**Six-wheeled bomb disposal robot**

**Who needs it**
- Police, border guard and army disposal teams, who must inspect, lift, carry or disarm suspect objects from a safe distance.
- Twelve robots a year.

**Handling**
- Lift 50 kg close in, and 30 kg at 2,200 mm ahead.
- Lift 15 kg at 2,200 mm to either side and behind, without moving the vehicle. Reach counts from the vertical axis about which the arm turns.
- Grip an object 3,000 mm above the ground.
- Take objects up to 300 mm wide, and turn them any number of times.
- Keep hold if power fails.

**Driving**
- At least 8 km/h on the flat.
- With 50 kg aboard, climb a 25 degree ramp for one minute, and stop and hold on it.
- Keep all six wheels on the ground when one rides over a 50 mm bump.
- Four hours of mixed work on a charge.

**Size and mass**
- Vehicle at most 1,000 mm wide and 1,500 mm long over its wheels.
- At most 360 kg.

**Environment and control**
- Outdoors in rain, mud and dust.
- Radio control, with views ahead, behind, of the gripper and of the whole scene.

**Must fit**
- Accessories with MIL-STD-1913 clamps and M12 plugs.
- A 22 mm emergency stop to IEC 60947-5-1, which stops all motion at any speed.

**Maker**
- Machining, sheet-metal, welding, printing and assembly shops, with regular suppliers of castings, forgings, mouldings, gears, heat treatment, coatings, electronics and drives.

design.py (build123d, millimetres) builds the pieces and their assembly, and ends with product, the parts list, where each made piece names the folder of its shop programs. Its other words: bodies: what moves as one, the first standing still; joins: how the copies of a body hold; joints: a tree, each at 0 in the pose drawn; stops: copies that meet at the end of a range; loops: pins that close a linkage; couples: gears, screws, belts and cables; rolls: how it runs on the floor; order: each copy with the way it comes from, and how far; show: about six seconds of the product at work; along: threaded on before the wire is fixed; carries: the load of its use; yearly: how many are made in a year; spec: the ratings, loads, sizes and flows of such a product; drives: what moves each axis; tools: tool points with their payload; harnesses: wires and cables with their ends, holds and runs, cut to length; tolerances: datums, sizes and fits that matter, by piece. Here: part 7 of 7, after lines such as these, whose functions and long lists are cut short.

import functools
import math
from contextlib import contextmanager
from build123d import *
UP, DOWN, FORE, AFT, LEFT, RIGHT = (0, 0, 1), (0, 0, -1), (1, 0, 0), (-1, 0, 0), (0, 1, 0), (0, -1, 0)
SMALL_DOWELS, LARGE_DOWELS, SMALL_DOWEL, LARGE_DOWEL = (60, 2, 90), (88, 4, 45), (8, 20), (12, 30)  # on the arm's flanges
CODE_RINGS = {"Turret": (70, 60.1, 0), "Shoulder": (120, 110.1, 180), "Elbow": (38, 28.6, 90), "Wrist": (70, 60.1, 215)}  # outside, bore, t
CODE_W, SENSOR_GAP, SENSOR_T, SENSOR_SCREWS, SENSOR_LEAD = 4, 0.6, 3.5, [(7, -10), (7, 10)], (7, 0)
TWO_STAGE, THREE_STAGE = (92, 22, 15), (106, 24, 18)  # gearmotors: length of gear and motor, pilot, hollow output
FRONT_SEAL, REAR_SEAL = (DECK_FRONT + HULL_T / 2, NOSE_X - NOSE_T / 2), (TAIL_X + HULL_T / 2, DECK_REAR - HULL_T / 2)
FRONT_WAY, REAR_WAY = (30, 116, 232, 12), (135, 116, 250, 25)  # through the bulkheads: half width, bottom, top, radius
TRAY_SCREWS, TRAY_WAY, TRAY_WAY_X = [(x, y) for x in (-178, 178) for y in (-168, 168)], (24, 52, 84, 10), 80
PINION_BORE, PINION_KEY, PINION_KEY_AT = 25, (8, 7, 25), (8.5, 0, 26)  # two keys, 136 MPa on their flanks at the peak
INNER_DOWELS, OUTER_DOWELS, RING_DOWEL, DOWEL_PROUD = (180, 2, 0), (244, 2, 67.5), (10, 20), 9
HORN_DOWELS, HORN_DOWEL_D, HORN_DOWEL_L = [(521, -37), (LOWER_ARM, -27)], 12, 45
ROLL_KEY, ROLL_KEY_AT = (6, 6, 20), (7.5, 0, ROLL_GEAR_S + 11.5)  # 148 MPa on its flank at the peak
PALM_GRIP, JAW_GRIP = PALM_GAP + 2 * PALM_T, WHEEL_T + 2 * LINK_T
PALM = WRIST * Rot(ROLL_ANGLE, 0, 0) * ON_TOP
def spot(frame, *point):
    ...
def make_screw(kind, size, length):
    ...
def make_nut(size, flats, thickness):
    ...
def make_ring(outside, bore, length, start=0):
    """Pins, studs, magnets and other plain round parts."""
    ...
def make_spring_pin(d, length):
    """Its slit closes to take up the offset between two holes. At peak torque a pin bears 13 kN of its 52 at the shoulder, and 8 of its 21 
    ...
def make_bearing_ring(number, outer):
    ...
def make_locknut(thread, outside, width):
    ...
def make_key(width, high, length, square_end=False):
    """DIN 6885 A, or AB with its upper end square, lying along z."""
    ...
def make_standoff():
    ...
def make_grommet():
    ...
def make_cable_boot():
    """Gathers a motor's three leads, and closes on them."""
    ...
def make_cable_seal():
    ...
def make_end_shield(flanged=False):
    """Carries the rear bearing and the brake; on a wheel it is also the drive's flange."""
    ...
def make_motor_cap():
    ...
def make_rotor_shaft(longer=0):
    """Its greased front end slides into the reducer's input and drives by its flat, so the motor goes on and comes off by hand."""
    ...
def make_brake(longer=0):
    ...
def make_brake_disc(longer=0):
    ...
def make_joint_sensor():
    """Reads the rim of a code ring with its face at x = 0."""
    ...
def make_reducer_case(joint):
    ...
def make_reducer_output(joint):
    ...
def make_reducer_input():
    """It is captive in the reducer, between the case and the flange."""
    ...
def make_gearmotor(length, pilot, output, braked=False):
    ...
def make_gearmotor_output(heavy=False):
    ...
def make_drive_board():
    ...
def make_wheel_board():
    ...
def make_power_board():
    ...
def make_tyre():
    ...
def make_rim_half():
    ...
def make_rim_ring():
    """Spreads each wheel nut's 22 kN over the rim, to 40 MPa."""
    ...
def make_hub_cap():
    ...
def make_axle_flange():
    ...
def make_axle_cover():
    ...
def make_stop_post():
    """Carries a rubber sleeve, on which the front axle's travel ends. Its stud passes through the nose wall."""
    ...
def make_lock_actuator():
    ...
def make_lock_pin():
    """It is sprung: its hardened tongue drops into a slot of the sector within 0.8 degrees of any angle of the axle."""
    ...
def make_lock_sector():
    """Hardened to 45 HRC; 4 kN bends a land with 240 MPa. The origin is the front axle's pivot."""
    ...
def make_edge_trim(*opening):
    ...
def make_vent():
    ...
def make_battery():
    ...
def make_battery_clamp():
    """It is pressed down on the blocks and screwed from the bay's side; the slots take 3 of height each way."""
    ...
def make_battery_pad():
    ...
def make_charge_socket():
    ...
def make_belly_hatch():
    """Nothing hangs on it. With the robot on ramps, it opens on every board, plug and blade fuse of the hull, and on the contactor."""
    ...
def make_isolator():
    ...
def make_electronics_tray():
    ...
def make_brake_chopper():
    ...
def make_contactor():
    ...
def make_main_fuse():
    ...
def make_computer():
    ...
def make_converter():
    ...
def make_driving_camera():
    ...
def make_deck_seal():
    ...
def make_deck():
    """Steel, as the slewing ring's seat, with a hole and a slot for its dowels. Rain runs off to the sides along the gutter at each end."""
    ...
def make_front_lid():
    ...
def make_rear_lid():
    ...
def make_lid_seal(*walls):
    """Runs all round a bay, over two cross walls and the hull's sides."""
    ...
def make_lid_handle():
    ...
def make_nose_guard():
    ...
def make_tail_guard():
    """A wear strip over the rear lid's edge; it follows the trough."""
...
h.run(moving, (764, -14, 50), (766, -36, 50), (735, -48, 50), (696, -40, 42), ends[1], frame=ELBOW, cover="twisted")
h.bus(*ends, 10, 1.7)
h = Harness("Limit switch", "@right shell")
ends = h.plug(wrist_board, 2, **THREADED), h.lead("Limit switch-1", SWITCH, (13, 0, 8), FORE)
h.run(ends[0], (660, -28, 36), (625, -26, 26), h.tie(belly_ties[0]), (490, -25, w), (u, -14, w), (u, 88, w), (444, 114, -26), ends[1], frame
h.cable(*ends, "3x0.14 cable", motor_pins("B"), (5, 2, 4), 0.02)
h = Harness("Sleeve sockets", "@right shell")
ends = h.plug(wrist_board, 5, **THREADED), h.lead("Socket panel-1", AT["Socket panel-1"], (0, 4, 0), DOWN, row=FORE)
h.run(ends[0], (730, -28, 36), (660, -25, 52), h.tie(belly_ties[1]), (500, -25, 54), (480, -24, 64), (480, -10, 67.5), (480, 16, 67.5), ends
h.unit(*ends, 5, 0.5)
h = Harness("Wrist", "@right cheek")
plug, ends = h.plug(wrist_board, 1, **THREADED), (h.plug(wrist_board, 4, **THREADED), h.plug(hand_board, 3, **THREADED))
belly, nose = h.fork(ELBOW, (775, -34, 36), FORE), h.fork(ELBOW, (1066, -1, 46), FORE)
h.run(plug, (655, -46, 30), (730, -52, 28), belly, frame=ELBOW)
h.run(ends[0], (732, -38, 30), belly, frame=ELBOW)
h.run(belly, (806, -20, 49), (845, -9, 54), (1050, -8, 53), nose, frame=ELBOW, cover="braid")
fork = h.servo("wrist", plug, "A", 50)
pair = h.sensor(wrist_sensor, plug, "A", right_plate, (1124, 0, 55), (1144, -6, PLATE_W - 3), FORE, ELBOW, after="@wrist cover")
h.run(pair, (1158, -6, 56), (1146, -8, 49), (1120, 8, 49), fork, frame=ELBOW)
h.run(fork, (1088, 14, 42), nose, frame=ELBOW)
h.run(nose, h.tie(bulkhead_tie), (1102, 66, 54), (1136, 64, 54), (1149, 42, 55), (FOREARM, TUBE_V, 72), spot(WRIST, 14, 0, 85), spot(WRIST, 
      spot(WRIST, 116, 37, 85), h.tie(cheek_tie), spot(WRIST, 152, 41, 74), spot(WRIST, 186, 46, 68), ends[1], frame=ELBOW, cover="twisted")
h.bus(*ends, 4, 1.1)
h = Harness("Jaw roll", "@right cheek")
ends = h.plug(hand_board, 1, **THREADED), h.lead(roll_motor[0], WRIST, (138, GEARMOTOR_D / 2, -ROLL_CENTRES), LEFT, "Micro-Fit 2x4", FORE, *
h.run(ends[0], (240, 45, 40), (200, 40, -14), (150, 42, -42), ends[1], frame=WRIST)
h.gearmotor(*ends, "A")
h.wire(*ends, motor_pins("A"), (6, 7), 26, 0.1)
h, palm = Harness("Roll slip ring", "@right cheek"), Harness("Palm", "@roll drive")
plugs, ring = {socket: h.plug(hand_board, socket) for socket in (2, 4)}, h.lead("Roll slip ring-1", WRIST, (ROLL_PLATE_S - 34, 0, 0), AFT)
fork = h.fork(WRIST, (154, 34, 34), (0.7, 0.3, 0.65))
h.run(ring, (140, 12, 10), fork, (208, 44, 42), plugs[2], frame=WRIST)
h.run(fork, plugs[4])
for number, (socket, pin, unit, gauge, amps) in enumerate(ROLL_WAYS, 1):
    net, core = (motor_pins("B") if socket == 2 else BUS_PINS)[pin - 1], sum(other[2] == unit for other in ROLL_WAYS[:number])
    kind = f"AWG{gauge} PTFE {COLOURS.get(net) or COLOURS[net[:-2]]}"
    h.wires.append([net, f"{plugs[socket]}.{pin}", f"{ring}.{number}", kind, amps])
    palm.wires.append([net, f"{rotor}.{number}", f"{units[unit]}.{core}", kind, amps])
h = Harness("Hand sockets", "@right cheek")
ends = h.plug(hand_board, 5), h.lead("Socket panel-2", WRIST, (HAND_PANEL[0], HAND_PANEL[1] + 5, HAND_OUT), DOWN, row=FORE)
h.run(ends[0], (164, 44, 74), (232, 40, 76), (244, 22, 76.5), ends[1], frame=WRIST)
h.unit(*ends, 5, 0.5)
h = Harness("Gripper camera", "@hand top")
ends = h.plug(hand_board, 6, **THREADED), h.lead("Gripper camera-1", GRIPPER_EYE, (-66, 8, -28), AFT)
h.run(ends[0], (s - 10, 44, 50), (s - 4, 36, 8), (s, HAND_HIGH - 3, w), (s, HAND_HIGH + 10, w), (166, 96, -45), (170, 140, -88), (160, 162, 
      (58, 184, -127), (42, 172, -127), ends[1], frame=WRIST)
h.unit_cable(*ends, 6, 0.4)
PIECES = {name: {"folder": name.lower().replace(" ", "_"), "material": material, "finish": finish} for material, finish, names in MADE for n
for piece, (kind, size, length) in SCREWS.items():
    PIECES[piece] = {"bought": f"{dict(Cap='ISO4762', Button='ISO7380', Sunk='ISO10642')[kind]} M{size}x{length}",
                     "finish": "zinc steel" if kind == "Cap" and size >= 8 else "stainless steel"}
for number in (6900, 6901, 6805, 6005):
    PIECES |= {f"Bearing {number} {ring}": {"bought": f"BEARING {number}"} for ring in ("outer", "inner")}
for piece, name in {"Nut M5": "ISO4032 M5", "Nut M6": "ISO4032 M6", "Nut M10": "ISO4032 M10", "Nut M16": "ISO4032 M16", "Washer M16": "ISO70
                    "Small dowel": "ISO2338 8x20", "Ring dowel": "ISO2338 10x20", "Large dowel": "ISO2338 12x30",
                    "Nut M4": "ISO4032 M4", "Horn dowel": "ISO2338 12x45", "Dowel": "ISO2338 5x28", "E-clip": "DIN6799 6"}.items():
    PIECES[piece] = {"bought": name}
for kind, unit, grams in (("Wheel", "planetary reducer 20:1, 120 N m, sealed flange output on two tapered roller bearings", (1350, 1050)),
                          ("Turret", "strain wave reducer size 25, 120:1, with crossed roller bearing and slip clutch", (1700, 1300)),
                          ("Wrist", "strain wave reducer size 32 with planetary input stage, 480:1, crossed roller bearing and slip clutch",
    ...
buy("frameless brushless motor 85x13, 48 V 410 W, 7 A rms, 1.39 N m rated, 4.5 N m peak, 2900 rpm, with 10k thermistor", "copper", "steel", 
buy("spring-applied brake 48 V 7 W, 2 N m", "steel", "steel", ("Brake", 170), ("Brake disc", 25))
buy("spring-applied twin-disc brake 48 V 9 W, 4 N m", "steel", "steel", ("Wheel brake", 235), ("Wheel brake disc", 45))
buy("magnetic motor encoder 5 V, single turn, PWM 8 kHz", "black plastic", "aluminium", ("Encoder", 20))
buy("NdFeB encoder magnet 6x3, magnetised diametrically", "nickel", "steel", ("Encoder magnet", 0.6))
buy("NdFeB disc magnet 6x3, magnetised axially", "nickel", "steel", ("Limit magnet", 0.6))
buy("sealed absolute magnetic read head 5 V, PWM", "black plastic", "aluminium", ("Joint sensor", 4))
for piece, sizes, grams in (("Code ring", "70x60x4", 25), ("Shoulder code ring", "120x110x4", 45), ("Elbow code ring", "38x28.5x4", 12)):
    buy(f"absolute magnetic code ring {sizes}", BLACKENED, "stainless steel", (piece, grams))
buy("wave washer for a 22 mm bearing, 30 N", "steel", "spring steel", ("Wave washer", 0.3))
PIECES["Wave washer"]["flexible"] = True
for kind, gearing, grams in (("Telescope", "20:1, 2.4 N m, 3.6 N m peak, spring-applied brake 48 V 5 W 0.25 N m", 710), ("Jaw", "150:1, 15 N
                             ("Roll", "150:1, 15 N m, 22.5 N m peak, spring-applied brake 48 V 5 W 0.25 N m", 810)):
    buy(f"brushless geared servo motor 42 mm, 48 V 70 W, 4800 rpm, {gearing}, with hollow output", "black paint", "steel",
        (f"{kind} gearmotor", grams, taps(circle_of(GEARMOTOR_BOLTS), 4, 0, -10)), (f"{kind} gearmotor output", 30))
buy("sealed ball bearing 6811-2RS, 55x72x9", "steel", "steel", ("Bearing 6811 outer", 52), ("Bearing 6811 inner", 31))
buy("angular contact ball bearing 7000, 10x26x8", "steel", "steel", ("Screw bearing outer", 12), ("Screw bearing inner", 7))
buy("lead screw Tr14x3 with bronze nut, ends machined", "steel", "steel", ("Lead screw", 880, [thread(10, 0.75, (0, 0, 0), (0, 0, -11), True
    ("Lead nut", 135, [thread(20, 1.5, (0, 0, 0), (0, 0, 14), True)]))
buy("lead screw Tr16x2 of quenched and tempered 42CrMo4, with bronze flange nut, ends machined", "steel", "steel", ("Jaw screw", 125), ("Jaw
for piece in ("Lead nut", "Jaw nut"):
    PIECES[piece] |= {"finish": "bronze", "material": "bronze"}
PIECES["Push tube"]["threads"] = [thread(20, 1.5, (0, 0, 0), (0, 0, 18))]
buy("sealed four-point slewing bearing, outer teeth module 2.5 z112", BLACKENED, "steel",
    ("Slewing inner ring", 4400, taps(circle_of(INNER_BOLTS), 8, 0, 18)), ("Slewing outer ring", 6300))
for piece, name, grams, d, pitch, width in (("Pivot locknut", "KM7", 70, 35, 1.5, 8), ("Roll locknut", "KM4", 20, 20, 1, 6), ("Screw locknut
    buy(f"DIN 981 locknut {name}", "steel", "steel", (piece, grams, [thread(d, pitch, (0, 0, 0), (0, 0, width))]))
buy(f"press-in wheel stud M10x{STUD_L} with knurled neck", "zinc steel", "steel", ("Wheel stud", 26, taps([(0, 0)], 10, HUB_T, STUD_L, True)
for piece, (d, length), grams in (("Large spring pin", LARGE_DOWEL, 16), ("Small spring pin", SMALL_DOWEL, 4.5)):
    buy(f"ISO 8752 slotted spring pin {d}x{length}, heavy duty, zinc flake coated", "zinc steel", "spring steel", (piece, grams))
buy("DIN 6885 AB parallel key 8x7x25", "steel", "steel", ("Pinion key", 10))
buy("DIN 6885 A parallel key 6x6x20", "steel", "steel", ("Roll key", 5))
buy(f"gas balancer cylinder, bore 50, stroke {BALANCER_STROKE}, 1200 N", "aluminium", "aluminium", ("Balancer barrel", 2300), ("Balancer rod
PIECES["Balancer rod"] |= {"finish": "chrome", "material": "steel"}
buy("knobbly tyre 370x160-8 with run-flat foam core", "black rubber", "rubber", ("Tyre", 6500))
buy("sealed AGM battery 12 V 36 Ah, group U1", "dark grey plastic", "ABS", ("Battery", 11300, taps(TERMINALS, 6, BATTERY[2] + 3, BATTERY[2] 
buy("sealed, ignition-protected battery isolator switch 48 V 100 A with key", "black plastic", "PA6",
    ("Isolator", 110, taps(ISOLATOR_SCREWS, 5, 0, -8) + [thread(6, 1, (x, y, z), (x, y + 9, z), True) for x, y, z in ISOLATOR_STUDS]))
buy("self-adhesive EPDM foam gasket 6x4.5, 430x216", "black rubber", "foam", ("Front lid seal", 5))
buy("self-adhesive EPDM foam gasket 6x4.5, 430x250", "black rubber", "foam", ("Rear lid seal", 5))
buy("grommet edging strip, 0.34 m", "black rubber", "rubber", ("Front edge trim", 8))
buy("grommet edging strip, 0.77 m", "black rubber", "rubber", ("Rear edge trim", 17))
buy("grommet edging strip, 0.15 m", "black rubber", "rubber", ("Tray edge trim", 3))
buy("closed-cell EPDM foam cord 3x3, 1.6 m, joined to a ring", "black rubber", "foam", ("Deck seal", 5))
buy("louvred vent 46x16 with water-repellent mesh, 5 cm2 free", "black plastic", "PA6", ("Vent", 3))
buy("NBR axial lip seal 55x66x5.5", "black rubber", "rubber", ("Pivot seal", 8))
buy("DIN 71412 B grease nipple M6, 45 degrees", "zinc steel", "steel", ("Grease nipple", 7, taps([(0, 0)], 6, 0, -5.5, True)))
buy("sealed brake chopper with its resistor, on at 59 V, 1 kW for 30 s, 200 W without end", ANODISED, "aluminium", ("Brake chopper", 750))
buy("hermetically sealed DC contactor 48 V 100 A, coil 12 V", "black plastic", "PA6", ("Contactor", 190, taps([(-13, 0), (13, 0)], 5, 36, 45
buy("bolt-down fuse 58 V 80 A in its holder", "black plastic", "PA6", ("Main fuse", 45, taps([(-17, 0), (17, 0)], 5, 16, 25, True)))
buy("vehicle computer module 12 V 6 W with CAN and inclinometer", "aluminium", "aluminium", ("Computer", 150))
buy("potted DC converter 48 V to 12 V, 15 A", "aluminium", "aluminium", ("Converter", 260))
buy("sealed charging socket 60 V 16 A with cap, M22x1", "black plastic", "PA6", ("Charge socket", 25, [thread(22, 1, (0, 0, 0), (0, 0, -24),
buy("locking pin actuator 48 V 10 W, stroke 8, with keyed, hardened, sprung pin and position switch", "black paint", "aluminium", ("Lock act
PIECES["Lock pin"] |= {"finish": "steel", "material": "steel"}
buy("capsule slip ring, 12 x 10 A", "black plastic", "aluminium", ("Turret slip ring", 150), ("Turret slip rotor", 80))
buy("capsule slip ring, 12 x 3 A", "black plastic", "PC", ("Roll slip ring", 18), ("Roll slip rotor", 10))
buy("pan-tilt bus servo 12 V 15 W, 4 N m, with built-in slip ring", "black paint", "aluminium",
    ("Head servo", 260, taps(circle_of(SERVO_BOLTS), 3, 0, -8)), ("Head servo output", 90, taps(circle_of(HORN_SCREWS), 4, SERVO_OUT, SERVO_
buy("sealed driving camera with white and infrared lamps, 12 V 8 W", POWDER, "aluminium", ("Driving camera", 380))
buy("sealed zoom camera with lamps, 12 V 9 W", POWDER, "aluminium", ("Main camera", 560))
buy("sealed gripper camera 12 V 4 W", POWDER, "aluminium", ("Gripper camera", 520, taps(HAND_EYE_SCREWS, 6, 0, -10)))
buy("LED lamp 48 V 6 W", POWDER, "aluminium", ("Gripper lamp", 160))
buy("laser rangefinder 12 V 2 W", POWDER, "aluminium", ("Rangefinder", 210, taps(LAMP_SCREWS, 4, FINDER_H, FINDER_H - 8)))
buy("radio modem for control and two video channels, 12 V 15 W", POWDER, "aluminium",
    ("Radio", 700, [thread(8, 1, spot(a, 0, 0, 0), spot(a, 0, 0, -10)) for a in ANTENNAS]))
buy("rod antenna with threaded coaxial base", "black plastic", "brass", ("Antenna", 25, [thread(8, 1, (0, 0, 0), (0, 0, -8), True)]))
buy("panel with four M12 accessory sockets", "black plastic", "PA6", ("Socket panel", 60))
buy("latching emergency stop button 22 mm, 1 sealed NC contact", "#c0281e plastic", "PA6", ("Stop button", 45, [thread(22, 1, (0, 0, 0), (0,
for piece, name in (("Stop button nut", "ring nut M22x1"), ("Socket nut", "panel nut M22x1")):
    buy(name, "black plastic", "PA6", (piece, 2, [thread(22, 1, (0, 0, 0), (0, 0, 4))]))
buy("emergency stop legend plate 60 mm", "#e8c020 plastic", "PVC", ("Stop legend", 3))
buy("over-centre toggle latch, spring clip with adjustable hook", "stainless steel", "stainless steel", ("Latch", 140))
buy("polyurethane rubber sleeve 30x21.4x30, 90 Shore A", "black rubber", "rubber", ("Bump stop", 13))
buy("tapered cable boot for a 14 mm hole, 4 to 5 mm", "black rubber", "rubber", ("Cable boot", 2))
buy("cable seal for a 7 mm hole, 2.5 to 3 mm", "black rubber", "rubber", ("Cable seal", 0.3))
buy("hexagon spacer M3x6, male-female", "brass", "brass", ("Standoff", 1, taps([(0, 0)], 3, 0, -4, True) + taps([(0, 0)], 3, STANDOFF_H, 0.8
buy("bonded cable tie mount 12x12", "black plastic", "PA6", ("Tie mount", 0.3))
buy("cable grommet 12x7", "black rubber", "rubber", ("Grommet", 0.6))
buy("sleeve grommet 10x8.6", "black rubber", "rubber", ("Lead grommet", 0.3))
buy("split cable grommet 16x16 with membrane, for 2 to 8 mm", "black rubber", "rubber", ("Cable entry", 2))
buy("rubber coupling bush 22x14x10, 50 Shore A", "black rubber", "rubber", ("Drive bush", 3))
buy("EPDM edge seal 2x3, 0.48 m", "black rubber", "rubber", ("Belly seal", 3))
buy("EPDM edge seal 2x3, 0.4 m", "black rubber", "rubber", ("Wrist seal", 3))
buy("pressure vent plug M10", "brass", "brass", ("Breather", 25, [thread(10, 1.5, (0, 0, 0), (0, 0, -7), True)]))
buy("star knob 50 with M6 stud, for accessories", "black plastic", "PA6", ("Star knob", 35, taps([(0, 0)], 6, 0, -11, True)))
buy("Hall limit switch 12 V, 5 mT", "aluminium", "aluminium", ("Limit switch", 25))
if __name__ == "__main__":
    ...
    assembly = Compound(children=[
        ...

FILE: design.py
        *[at * make_axle_flange() for at in PLACES["Axle flange"]],  # Axle flange
        *[at * make_lock_sector() for at in PLACES["Lock sector"]],  # Lock sector
        *[at * make_screw("Sunk", 6, 16) for at in PLACES["Sunk screw M6x16"]],  # Sunk screw M6x16
        *[at * make_axle_cover() for at in PLACES["Axle cover"]],  # Axle cover
        *[at * make_screw("Button", 4, 8) for at in PLACES["Button screw M4x8"]],  # Button screw M4x8
        *[at * make_stop_post() for at in PLACES["Stop post"]],  # Stop post
        *[at * make_ring(30, 17, 3) for at in PLACES["Washer M16"]],  # Washer M16
        *[at * make_nut(16, 24, 14.8) for at in PLACES["Nut M16"]],  # Nut M16
        *[at * make_lock_actuator() for at in PLACES["Lock actuator"]],  # Lock actuator
        *[at * make_lock_pin() for at in PLACES["Lock pin"]],  # Lock pin
        *[at * make_edge_trim(*FRONT_WAY) for at in PLACES["Front edge trim"]],  # Front edge trim
        *[at * make_edge_trim(*REAR_WAY) for at in PLACES["Rear edge trim"]],  # Rear edge trim
        *[at * make_vent() for at in PLACES["Vent"]],  # Vent
        *[at * make_charge_socket() for at in PLACES["Charge socket"]],  # Charge socket
        *[at * make_ring(29, 22, 4) for at in PLACES["Socket nut"]],  # Socket nut
        *[at * make_main_fuse() for at in PLACES["Main fuse"]],  # Main fuse
        *[at * make_nut(5, 8, 4.7) for at in PLACES["Nut M5"]],  # Nut M5
        *[at * make_isolator() for at in PLACES["Isolator"]],  # Isolator
        *[at * make_screw("Button", 5, 12) for at in PLACES["Button screw M5x12"]],  # Button screw M5x12
        *[at * make_nut(6, 10, 5.2) for at in PLACES["Nut M6"]],  # Nut M6
        *[at * make_electronics_tray() for at in PLACES["Electronics tray"]],  # Electronics tray
        *[at * make_edge_trim(*TRAY_WAY) for at in PLACES["Tray edge trim"]],  # Tray edge trim
        *[at * make_standoff() for at in PLACES["Standoff"]],  # Standoff
        *[at * make_wheel_board() for at in PLACES["Wheel board"]],  # Wheel board
        *[at * make_screw("Cap", 3, 6) for at in PLACES["Cap screw M3x6"]],  # Cap screw M3x6
        *[at * make_drive_board() for at in PLACES["Drive board"]],  # Drive board
        *[at * make_power_board() for at in PLACES["Power board"]],  # Power board
        *[at * make_contactor() for at in PLACES["Contactor"]],  # Contactor
        *[at * make_screw("Cap", 4, 8) for at in PLACES["Cap screw M4x8"]],  # Cap screw M4x8
        *[at * make_computer() for at in PLACES["Computer"]],  # Computer
        *[at * make_converter() for at in PLACES["Converter"]],  # Converter
        *[at * make_screw("Cap", 5, 14) for at in PLACES["Cap screw M5x14"]],  # Cap screw M5x14
        *[at * make_brake_chopper() for at in PLACES["Brake chopper"]],  # Brake chopper
        *[at * make_screw("Button", 5, 10) for at in PLACES["Button screw M5x10"]],  # Button screw M5x10
        *[at * make_driving_camera() for at in PLACES["Driving camera"]],  # Driving camera
        *[at * make_battery() for at in PLACES["Battery"]],  # Battery
        *[at * make_battery_clamp() for at in PLACES["Battery clamp"]],  # Battery clamp
        *[at * make_battery_pad() for at in PLACES["Battery pad"]],  # Battery pad
        *[at * make_screw("Button", 5, 8) for at in PLACES["Button screw M5x8"]],  # Button screw M5x8
        *[at * make_deck() for at in PLACES["Deck"]],  # Deck
        *[at * make_deck_seal() for at in PLACES["Deck seal"]],  # Deck seal
        *[at * make_reducer_case("Turret") for at in PLACES["Turret reducer"]],  # Turret reducer
        *[at * make_reducer_output("Turret") for at in PLACES["Turret reducer flange"]],  # Turret reducer flange
        *[at * make_reducer_input() for at in PLACES["Turret reducer input"]],  # Turret reducer input
        *[at * make_rotor_shaft() for at in PLACES["Rotor shaft"]],  # Rotor shaft
        *[at * make_end_shield() for at in PLACES["End shield"]],  # End shield
        *[at * make_brake() for at in PLACES["Brake"]],  # Brake
        *[at * make_brake_disc() for at in PLACES["Brake disc"]],  # Brake disc
        *[at * make_screw("Cap", 3, 20) for at in PLACES["Cap screw M3x20"]],  # Cap screw M3x20
        *[at * make_pinion_shaft() for at in PLACES["Pinion shaft"]],  # Pinion shaft
        *[at * make_screw("Sunk", 8, 25) for at in PLACES["Sunk screw M8x25"]],  # Sunk screw M8x25
        *[at * make_key(*PINION_KEY, square_end=True) for at in PLACES["Pinion key"]],  # Pinion key
        *[at * make_turret_pinion() for at in PLACES["Turret pinion"]],  # Turret pinion
        *[at * make_pinion_washer() for at in PLACES["Pinion washer"]],  # Pinion washer
        *[at * make_screw("Sunk", 6, 25) for at in PLACES["Sunk screw M6x25"]],  # Sunk screw M6x25
        *[at * make_gear_guard() for at in PLACES["Gear guard"]],  # Gear guard
        *[at * make_ring(RING_DOWEL[0], 0, RING_DOWEL[1]) for at in PLACES["Ring dowel"]],  # Ring dowel
        *[at * make_joint_sensor() for at in PLACES["Joint sensor"]],  # Joint sensor
        *[at * make_screw("Button", 3, 10) for at in PLACES["Button screw M3x10"]],  # Button screw M3x10
        *[at * make_turret_base() for at in PLACES["Turret base"]],  # Turret base
        *[at * make_reducer_case("Shoulder") for at in PLACES["Shoulder reducer"]],  # Shoulder reducer
        *[at * make_reducer_output("Shoulder") for at in PLACES["Shoulder reducer flange"]],  # Shoulder reducer flange
        *[at * make_reducer_input() for at in PLACES["Shoulder reducer input"]],  # Shoulder reducer input
        *[at * make_motor_cap() for at in PLACES["Motor cap"]],  # Motor cap
        *[at * make_cable_boot() for at in PLACES["Cable boot"]],  # Cable boot
        *[at * make_screw("Cap", 6, 60) for at in PLACES["Cap screw M6x60"]],  # Cap screw M6x60
        *[at * make_shoulder_mount() for at in PLACES["Shoulder mount"]],  # Shoulder mount
        *[at * make_screw("Cap", 10, 30) for at in PLACES["Cap screw M10x30"]],  # Cap screw M10x30
        *[at * make_spring_pin(*LARGE_DOWEL) for at in PLACES["Large spring pin"]],  # Large spring pin
        *[at * make_spring_pin(*SMALL_DOWEL) for at in PLACES["Small spring pin"]],  # Small spring pin
        *[at * make_ring(LARGE_DOWEL[0], 0, LARGE_DOWEL[1]) for at in PLACES["Large dowel"]],  # Large dowel
        *[at * make_shoulder_spool() for at in PLACES["Shoulder spool"]],  # Shoulder spool
        *[at * make_ring(*CODE_RINGS["Shoulder"][:2], CODE_W) for at in PLACES["Shoulder code ring"]],  # Shoulder code ring
        *[at * make_screw("Sunk", 8, 30) for at in PLACES["Sunk screw M8x30"]],  # Sunk screw M8x30
        *[at * make_balancer_stay() for at in PLACES["Balancer stay"]],  # Balancer stay
        *[at * make_cheek_foot() for at in PLACES["Cheek foot"]],  # Cheek foot
        *[at * make_turret_sleeve() for at in PLACES["Turret sleeve"]],  # Turret sleeve
        *[at * make_ring(*CODE_RINGS["Turret"][:2], CODE_W) for at in PLACES["Code ring"]],  # Code ring
        *[at * make_ring(22.4, 13.6, 10) for at in PLACES["Drive bush"]],  # Drive bush
        *[at * make_slewing_inner_ring() for at in PLACES["Slewing inner ring"]],  # Slewing inner ring
        *[at * make_slewing_outer_ring() for at in PLACES["Slewing outer ring"]],  # Slewing outer ring
        *[at * make_screw("Cap", 8, 35) for at in PLACES["Cap screw M8x35"]],  # Cap screw M8x35
        *[at * make_board_bracket() for at in PLACES["Board bracket"]],  # Board bracket
        *[at * make_cable_entry() for at in PLACES["Cable entry"]],  # Cable entry
        *[at * make_screw("Cap", 8, 25) for at in PLACES["Cap screw M8x25"]],  # Cap screw M8x25
        *[at * make_turret_slip_ring() for at in PLACES["Turret slip ring"]],  # Turret slip ring
        *[at * make_turret_slip_rotor() for at in PLACES["Turret slip rotor"]],  # Turret slip rotor
        *[at * make_screw("Cap", 4, 12) for at in PLACES["Cap screw M4x12"]],  # Cap screw M4x12
        *[at * make_screw("Button", 8, 25) for at in PLACES["Button screw M8x25"]],  # Button screw M8x25
        *[at * make_screw("Button", 6, 25) for at in PLACES["Button screw M6x25"]],  # Button screw M6x25
        *[at * make_left_beam() for at in PLACES["Left beam"]],  # Left beam
        *[at * make_inner_beam_cover() for at in PLACES["Inner beam cover"]],  # Inner beam cover
        *[at * make_rest_pad() for at in PLACES["Rest pad"]],  # Rest pad
        *[at * make_screw("Sunk", 5, 25) for at in PLACES["Sunk screw M5x25"]],  # Sunk screw M5x25
        *[at * make_screw("Cap", 10, 25) for at in PLACES["Cap screw M10x25"]],  # Cap screw M10x25
        *[at * make_left_elbow_shell() for at in PLACES["Left elbow shell"]],  # Left elbow shell
        *[at * make_reducer_case("Elbow") for at in PLACES["Elbow reducer"]],  # Elbow reducer
        *[at * make_reducer_output("Elbow") for at in PLACES["Elbow reducer flange"]],  # Elbow reducer flange
        *[at * make_reducer_input() for at in PLACES["Elbow reducer input"]],  # Elbow reducer input
        *[at * make_screw("Cap", 8, 55) for at in PLACES["Cap screw M8x55"]],  # Cap screw M8x55
        *[at * make_fixed_tube() for at in PLACES["Fixed tube"]],  # Fixed tube
        *[at * make_root_seal() for at in PLACES["Root seal"]],  # Root seal
        *[at * make_ring(6, 0, 3) for at in PLACES["Limit magnet"]],  # Limit magnet
        *[at * make_long_cable_tube() for at in PLACES["Long cable tube"]],  # Long cable tube
        *[at * make_tube_plug() for at in PLACES["Tube plug"]],  # Tube plug
        *[at * make_screw_bearing(True) for at in PLACES["Screw bearing outer"]],  # Screw bearing outer
        *[at * make_screw_bearing(False) for at in PLACES["Screw bearing inner"]],  # Screw bearing inner
        *[at * make_lead_screw() for at in PLACES["Lead screw"]],  # Lead screw
        *[at * make_lead_nut() for at in PLACES["Lead nut"]],  # Lead nut
        *[at * make_locknut(10, 18, 4) for at in PLACES["Screw locknut"]],  # Screw locknut
        *[at * make_motor_bell() for at in PLACES["Motor bell"]],  # Motor bell
        *[at * make_gearmotor(*TWO_STAGE, True) for at in PLACES["Telescope gearmotor"]],  # Telescope gearmotor
        *[at * make_gearmotor_output() for at in PLACES["Telescope gearmotor output"]],  # Telescope gearmotor output
        *[at * make_screw("Cap", 4, 16) for at in PLACES["Cap screw M4x16"]],  # Cap screw M4x16
        *[at * make_screw("Cap", 4, 22) for at in PLACES["Cap screw M4x22"]],  # Cap screw M4x22
        *[at * make_sleeve_collar() for at in PLACES["Sleeve collar"]],  # Sleeve collar
        *[at * make_liner_shim() for at in PLACES["Liner shim"]],  # Liner shim
        *[at * make_collar_liner() for at in PLACES["Collar liner"]],  # Collar liner
        *[at * make_ring(SMALL_DOWEL[0], 0, SMALL_DOWEL[1]) for at in PLACES["Small dowel"]],  # Small dowel
        *[at * make_wiper() for at in PLACES["Wiper"]],  # Wiper
        *[at * make_wiper_plate() for at in PLACES["Wiper plate"]],  # Wiper plate
        *[at * make_screw("Sunk", 4, 12) for at in PLACES["Sunk screw M4x12"]],  # Sunk screw M4x12
        *[at * make_limit_switch() for at in PLACES["Limit switch"]],  # Limit switch
        *[at * make_slide_shim() for at in PLACES["Slide shim"]],  # Slide shim
        *[at * make_slide_pad() for at in PLACES["Slide pad"]],  # Slide pad
        *[at * make_screw("Button", 4, 6) for at in PLACES["Button screw M4x6"]],  # Button screw M4x6
        *[at * make_side_shim() for at in PLACES["Side shim"]],  # Side shim
        *[at * make_side_pad() for at in PLACES["Side pad"]],  # Side pad
        *[at * make_sleeve_core() for at in PLACES["Sleeve core"]],  # Sleeve core
        *[at * make_short_cable_tube() for at in PLACES["Short cable tube"]],  # Short cable tube
        *[at * make_sleeve_bulkhead() for at in PLACES["Sleeve bulkhead"]],  # Sleeve bulkhead
        *[at * make_push_tube() for at in PLACES["Push tube"]],  # Push tube
        *[at * make_reducer_case("Wrist") for at in PLACES["Wrist reducer"]],  # Wrist reducer
        *[at * make_reducer_output("Wrist") for at in PLACES["Wrist reducer flange"]],  # Wrist reducer flange
        *[at * make_reducer_input() for at in PLACES["Wrist reducer input"]],  # Wrist reducer input
        *[at * make_left_sleeve_plate() for at in PLACES["Left sleeve plate"]],  # Left sleeve plate
        *[at * make_screw("Button", 6, 20) for at in PLACES["Button screw M6x20"]],  # Button screw M6x20
        *[at * make_wrist_cover() for at in PLACES["Wrist cover"]],  # Wrist cover
        *[at * make_wrist_seal() for at in PLACES["Wrist seal"]],  # Wrist seal
        *[at * make_right_sleeve_plate() for at in PLACES["Right sleeve plate"]],  # Right sleeve plate
        *[at * make_bearing_ring(6805, True) for at in PLACES["Bearing 6805 outer"]],  # Bearing 6805 outer
        *[at * make_bearing_ring(6805, False) for at in PLACES["Bearing 6805 inner"]],  # Bearing 6805 inner
        *[at * make_screw("Button", 5, 14) for at in PLACES["Button screw M5x14"]],  # Button screw M5x14
        *[at * make_breather() for at in PLACES["Breather"]],  # Breather
        *[at * make_lug_tube() for at in PLACES["Lug tube"]],  # Lug tube
        *[at * make_socket_panel() for at in PLACES["Socket panel"]],  # Socket panel
        *[at * make_accessory_rail() for at in PLACES["Accessory rail"]],  # Accessory rail
        *[at * make_screw("Cap", 5, 16) for at in PLACES["Cap screw M5x16"]],  # Cap screw M5x16
        *[at * make_grommet() for at in PLACES["Grommet"]],  # Grommet
        *[at * make_right_elbow_shell() for at in PLACES["Right elbow shell"]],  # Right elbow shell
        *[at * make_screw("Cap", 6, 70) for at in PLACES["Cap screw M6x70"]],  # Cap screw M6x70
        *[at * make_elbow_cover() for at in PLACES["Elbow cover"]],  # Elbow cover
        *[at * make_elbow_dome() for at in PLACES["Elbow dome"]],  # Elbow dome
        *[at * make_radio() for at in PLACES["Radio"]],  # Radio
        *[at * make_screw("Cap", 5, 30) for at in PLACES["Cap screw M5x30"]],  # Cap screw M5x30
        *[at * make_elbow_horn() for at in PLACES["Elbow horn"]],  # Elbow horn
        *[at * make_middle_pin() for at in PLACES["Middle pin"]],  # Middle pin
        *[at * make_balancer_barrel() for at in PLACES["Balancer barrel"]],  # Balancer barrel
        *[at * make_balancer_rod() for at in PLACES["Balancer rod"]],  # Balancer rod
        *[at * make_pin_cap() for at in PLACES["Pin cap"]],  # Pin cap
        *[at * make_screw("Sunk", 10, 50) for at in PLACES["Sunk screw M10x50"]],  # Sunk screw M10x50
        *[at * make_stay_pin() for at in PLACES["Stay pin"]],  # Stay pin
        *[at * make_screw("Sunk", 10, 60) for at in PLACES["Sunk screw M10x60"]],  # Sunk screw M10x60
        *[at * make_screw("Cap", 10, 35) for at in PLACES["Cap screw M10x35"]],  # Cap screw M10x35
        *[at * make_ring(HORN_DOWEL_D, 0, HORN_DOWEL_L) for at in PLACES["Horn dowel"]],  # Horn dowel
        *[at * make_tie_bar() for at in PLACES["Tie bar"]],  # Tie bar
        *[at * make_bearing_ring(6005, True) for at in PLACES["Bearing 6005 outer"]],  # Bearing 6005 outer
        *[at * make_bearing_ring(6005, False) for at in PLACES["Bearing 6005 inner"]],  # Bearing 6005 inner
        *[at * make_outer_beam_cover() for at in PLACES["Outer beam cover"]],  # Outer beam cover
        *[at * make_tie_plate() for at in PLACES["Tie plate"]],  # Tie plate
        *[at * make_screw("Button", 8, 60) for at in PLACES["Button screw M8x60"]],  # Button screw M8x60
        *[at * make_elbow_cap() for at in PLACES["Elbow cap"]],  # Elbow cap
        *[at * make_screw("Sunk", 6, 20) for at in PLACES["Sunk screw M6x20"]],  # Sunk screw M6x20
        *[at * make_turret_cheek() for at in PLACES["Turret cheek"]],  # Turret cheek
        *[at * make_shoulder_pin() for at in PLACES["Shoulder pin"]],  # Shoulder pin
        *[at * make_right_beam() for at in PLACES["Right beam"]],  # Right beam
        *[at * make_elbow_stub() for at in PLACES["Elbow stub"]],  # Elbow stub
        *[at * make_screw("Sunk", 5, 12) for at in PLACES["Sunk screw M5x12"]],  # Sunk screw M5x12
        *[at * make_ring(*CODE_RINGS["Elbow"][:2], CODE_W) for at in PLACES["Elbow code ring"]],  # Elbow code ring
        *[at * make_foot_pin() for at in PLACES["Foot pin"]],  # Foot pin
        *[at * make_eye_pin() for at in PLACES["Eye pin"]],  # Eye pin
        *[at * make_screw("Sunk", 10, 65) for at in PLACES["Sunk screw M10x65"]],  # Sunk screw M10x65
        *[at * make_screw("Sunk", 10, 90) for at in PLACES["Sunk screw M10x90"]],  # Sunk screw M10x90
        *[at * make_hand_front_wall() for at in PLACES["Hand front wall"]],  # Hand front wall
        *[at * make_roll_housing() for at in PLACES["Roll housing"]],  # Roll housing
        *[at * make_screw("Sunk", 5, 20) for at in PLACES["Sunk screw M5x20"]],  # Sunk screw M5x20
        *[at * make_bearing_ring(6811, True) for at in PLACES["Bearing 6811 outer"]],  # Bearing 6811 outer
        *[at * make_bearing_ring(6811, False) for at in PLACES["Bearing 6811 inner"]],  # Bearing 6811 inner
        *[at * make_jaw_barrel() for at in PLACES["Jaw barrel"]],  # Jaw barrel
        *[at * make_cable_seal() for at in PLACES["Cable seal"]],  # Cable seal
        *[at * make_gearmotor(*THREE_STAGE) for at in PLACES["Jaw gearmotor"]],  # Jaw gearmotor
        *[at * make_gearmotor_output(True) for at in PLACES["Jaw gearmotor output"]],  # Jaw gearmotor output
        *[at * make_roll_spindle() for at in PLACES["Roll spindle"]],  # Roll spindle
        *[at * make_palm_block() for at in PLACES["Palm block"]],  # Palm block
        *[at * make_palm_bush() for at in PLACES["Palm bush"]],  # Palm bush
        *[at * make_jaw_screw() for at in PLACES["Jaw screw"]],  # Jaw screw
        *[at * make_jaw_nut() for at in PLACES["Jaw nut"]],  # Jaw nut
        *[at * make_jaw_rack() for at in PLACES["Jaw rack"]],  # Jaw rack
        *[at * make_nose_block() for at in PLACES["Nose block"]],  # Nose block
        *[at * make_screw_bush() for at in PLACES["Screw bush"]],  # Screw bush
        *[at * make_palm_plate() for at in PLACES["Palm plate"]],  # Palm plate
        *[at * make_screw("Sunk", 5, 14) for at in PLACES["Sunk screw M5x14"]],  # Sunk screw M5x14
        *[at * make_finger_gear() for at in PLACES["Finger gear"]],  # Finger gear
        *[at * make_inner_link() for at in PLACES["Inner link"]],  # Inner link
        *[at * make_ring(5, 0, JAW_GRIP) for at in PLACES["Dowel"]],  # Dowel
        *[at * make_jaw() for at in PLACES["Jaw"]],  # Jaw
        *[at * make_jaw_pad() for at in PLACES["Jaw pad"]],  # Jaw pad
        *[at * make_outer_link() for at in PLACES["Outer link"]],  # Outer link
        *[at * make_link_post() for at in PLACES["Link post"]],  # Link post
        *[at * make_screw("Button", 4, 12) for at in PLACES["Button screw M4x12"]],  # Button screw M4x12
        *[at * make_jaw_pin() for at in PLACES["Jaw pin"]],  # Jaw pin
        *[at * make_e_clip() for at in PLACES["E-clip"]],  # E-clip
        *[at * make_palm_pin() for at in PLACES["Palm pin"]],  # Palm pin
        *[at * make_rangefinder() for at in PLACES["Rangefinder"]],  # Rangefinder
        *[at * make_gripper_lamp() for at in PLACES["Gripper lamp"]],  # Gripper lamp
        *[at * make_tool_strut() for at in PLACES["Tool strut"]],  # Tool strut
        *[at * make_screw("Cap", 4, 25) for at in PLACES["Cap screw M4x25"]],  # Cap screw M4x25
        *[at * make_key(*ROLL_KEY) for at in PLACES["Roll key"]],  # Roll key
        *[at * make_roll_gear() for at in PLACES["Roll gear"]],  # Roll gear
        *[at * make_locknut(20, 32, 6) for at in PLACES["Roll locknut"]],  # Roll locknut
        *[at * make_roll_motor_plate() for at in PLACES["Roll motor plate"]],  # Roll motor plate
        *[at * make_gearmotor(*THREE_STAGE, True) for at in PLACES["Roll gearmotor"]],  # Roll gearmotor
        *[at * make_gearmotor_output(True) for at in PLACES["Roll gearmotor output"]],  # Roll gearmotor output
        *[at * make_roll_pinion() for at in PLACES["Roll pinion"]],  # Roll pinion
        *[at * make_bearing_ring(6901, True) for at in PLACES["Bearing 6901 outer"]],  # Bearing 6901 outer
        *[at * make_bearing_ring(6901, False) for at in PLACES["Bearing 6901 inner"]],  # Bearing 6901 inner
        *[at * make_roll_slip_ring() for at in PLACES["Roll slip ring"]],  # Roll slip ring
        *[at * make_roll_slip_rotor() for at in PLACES["Roll slip rotor"]],  # Roll slip rotor

        *[at * make_screw("Cap", 3, 10) for at in PLACES["Cap screw M3x10"]],  # Cap screw M3x10
        *[at * make_pinion_support() for at in PLACES["Pinion support"]],  # Pinion support
        *[at * make_left_hand_cheek() for at in PLACES["Left hand cheek"]],  # Left hand cheek
        *[at * make_hand_rear_wall() for at in PLACES["Hand rear wall"]],  # Hand rear wall
        *[at * make_screw("Button", 5, 25) for at in PLACES["Button screw M5x25"]],  # Button screw M5x25
        *[at * make_right_hand_cheek() for at in PLACES["Right hand cheek"]],  # Right hand cheek
        *[at * make_channel_cover() for at in PLACES["Channel cover"]],  # Channel cover
        *[at * make_wrist_stub() for at in PLACES["Wrist stub"]],  # Wrist stub
        *[at * make_screw("Button", 6, 12) for at in PLACES["Button screw M6x12"]],  # Button screw M6x12
        *[at * make_gripper_camera() for at in PLACES["Gripper camera"]],  # Gripper camera
        *[at * make_camera_bezel() for at in PLACES["Camera bezel"]],  # Camera bezel
        *[at * make_camera_bracket() for at in PLACES["Camera bracket"]],  # Camera bracket
        *[at * make_hand_top_cover() for at in PLACES["Hand top cover"]],  # Hand top cover
        *[at * make_bar_post() for at in PLACES["Bar post"]],  # Bar post
        *[at * make_accessory_bar() for at in PLACES["Accessory bar"]],  # Accessory bar
        *[at * make_line_eye() for at in PLACES["Line eye"]],  # Line eye
        *[at * make_hand_bottom_cover() for at in PLACES["Hand bottom cover"]],  # Hand bottom cover
        *[at * make_star_knob() for at in PLACES["Star knob"]],  # Star knob
        *[at * make_feeler() for at in PLACES["Feeler"]],  # Feeler
        *[at * make_camera_post() for at in PLACES["Camera post"]],  # Camera post
        *[at * make_post_flange() for at in PLACES["Post flange"]],  # Post flange
        *[at * make_post_rib() for at in PLACES["Post rib"]],  # Post rib
        *[at * make_pan_box() for at in PLACES["Pan box"]],  # Pan box
        *[at * make_head_servo() for at in PLACES["Head servo"]],  # Head servo
        *[at * make_head_servo_output() for at in PLACES["Head servo output"]],  # Head servo output
        *[at * make_screw("Sunk", 3, 10) for at in PLACES["Sunk screw M3x10"]],  # Sunk screw M3x10
        *[at * make_tilt_housing() for at in PLACES["Tilt housing"]],  # Tilt housing
        *[at * make_pan_lid() for at in PLACES["Pan lid"]],  # Pan lid
        *[at * make_tilt_cover() for at in PLACES["Tilt cover"]],  # Tilt cover
        *[at * make_main_camera() for at in PLACES["Main camera"]],  # Main camera
        *[at * make_camera_hood() for at in PLACES["Camera hood"]],  # Camera hood
        *[at * make_post_clamp() for at in PLACES["Post clamp"]],  # Post clamp
        *[at * make_screw("Cap", 5, 45) for at in PLACES["Cap screw M5x45"]],  # Cap screw M5x45
        *[at * make_antenna() for at in PLACES["Antenna"]],  # Antenna
        *[at * make_belly_hatch() for at in PLACES["Belly hatch"]],  # Belly hatch
        *[at * make_screw("Sunk", 5, 10) for at in PLACES["Sunk screw M5x10"]],  # Sunk screw M5x10
        *[at * make_belly_cover() for at in PLACES["Belly cover"]],  # Belly cover
        *[at * make_belly_seal() for at in PLACES["Belly seal"]],  # Belly seal
        *[at * make_turret_hood() for at in PLACES["Turret hood"]],  # Turret hood
        *[at * make_right_fender() for at in PLACES["Right fender"]],  # Right fender
        *[at * make_left_fender() for at in PLACES["Left fender"]],  # Left fender
        *[at * make_apron() for at in PLACES["Apron"]],  # Apron
        *[at * make_nut(4, 7, 3.2) for at in PLACES["Nut M4"]],  # Nut M4
        *[at * make_lid_seal(*FRONT_SEAL) for at in PLACES["Front lid seal"]],  # Front lid seal
        *[at * make_front_lid() for at in PLACES["Front lid"]],  # Front lid
        *[at * make_lid_handle() for at in PLACES["Lid handle"]],  # Lid handle
        *[at * make_nose_guard() for at in PLACES["Nose guard"]],  # Nose guard
        *[at * make_ring(60, 22.4, 1) for at in PLACES["Stop legend"]],  # Stop legend
        *[at * make_stop_button() for at in PLACES["Stop button"]],  # Stop button
        *[at * make_ring(29, 22, 4) for at in PLACES["Stop button nut"]],  # Stop button nut
        *[at * make_lid_seal(*REAR_SEAL) for at in PLACES["Rear lid seal"]],  # Rear lid seal
        *[at * make_rear_lid() for at in PLACES["Rear lid"]],  # Rear lid
        *[at * make_tail_guard() for at in PLACES["Tail guard"]],  # Tail guard
        *[at * make_latch() for at in PLACES["Latch"]],  # Latch
        *[at * make_rim_half() for at in PLACES["Rim half"]],  # Rim half
        *[at * make_tyre() for at in PLACES["Tyre"]],  # Tyre
        *[at * make_rim_ring() for at in PLACES["Rim ring"]],  # Rim ring
        *[at * make_nut(10, 16, 8.4) for at in PLACES["Nut M10"]],  # Nut M10
        *[at * make_hub_cap() for at in PLACES["Hub cap"]],  # Hub cap
    ])

product = {
    "name": "Six-wheeled bomb disposal robot",
    "yearly": 12,
    "pieces": PIECES,
    "bodies": BODIES,
    "joins": JOINS,
    "joints": from_hull_out(JOINTS),
    "stops": STOPS,
    "loops": LOOPS,
    "couples": COUPLES,
    "drives": DRIVES,
    # Load chart, with the axle locked: 50 kg folded; 30 kg to 2200 ahead of the turret, or to 1800 abeam; 15 kg to 2200 abeam, or to 1600 astern.
    # The tipping lines are the tyres' middles and, astern, the rockers' pivots. The controller weighs the load by the elbow's current, works the centre
    # of mass out from the joint sensors, and stops any move that brings it within 60 of a line. It reaches with the telescope before it leans the lower
    # arm: with 15 kg at 2200 abeam the centre is then 281 out of the 360, and it takes 29 kg to tip.
    "tools": [{"on": "Jaw-1", "at": spot(PALM, 595, 0, 0), "payload_kg": 30}],
    "carries": [{"on": ["Jaw-1", "Jaw-2"], "newtons": 490}],
    "rolls": {"along": FORE, "wheels": [[name, f"Tyre-{k}"] for k, name in enumerate(WHEELS, 1)]},
    # These pairs are clamped together while their dowel holes are reamed
    "tolerances": {"together": [["Left beam", "Shoulder spool"], ["Left beam", "Elbow horn"], ["Finger gear", "Inner link"]]},
    "harnesses": HARNESSES,
    "order": ORDER,
    "show": [
        {"move": {"roll": 400, "camera tilt": 25}, "seconds": 1},
        {"move": {"shoulder": -75, "elbow": 33, "telescope": 300, "wrist": 45, "jaw roll": -20, "jaws": 70}, "seconds": 2},
        {"move": {"jaws": 25}, "seconds": 0.6},
        {"move": {"shoulder": -45, "elbow": 50, "telescope": 500, "wrist": 55, "turret": 60, "camera pan": -25, "jaw roll": 25}, "seconds": 1.6},
    ],
    "spec": {"grams": 320000, "size": [None, 880, None], "volts": 48, "run_hours": 4},
}
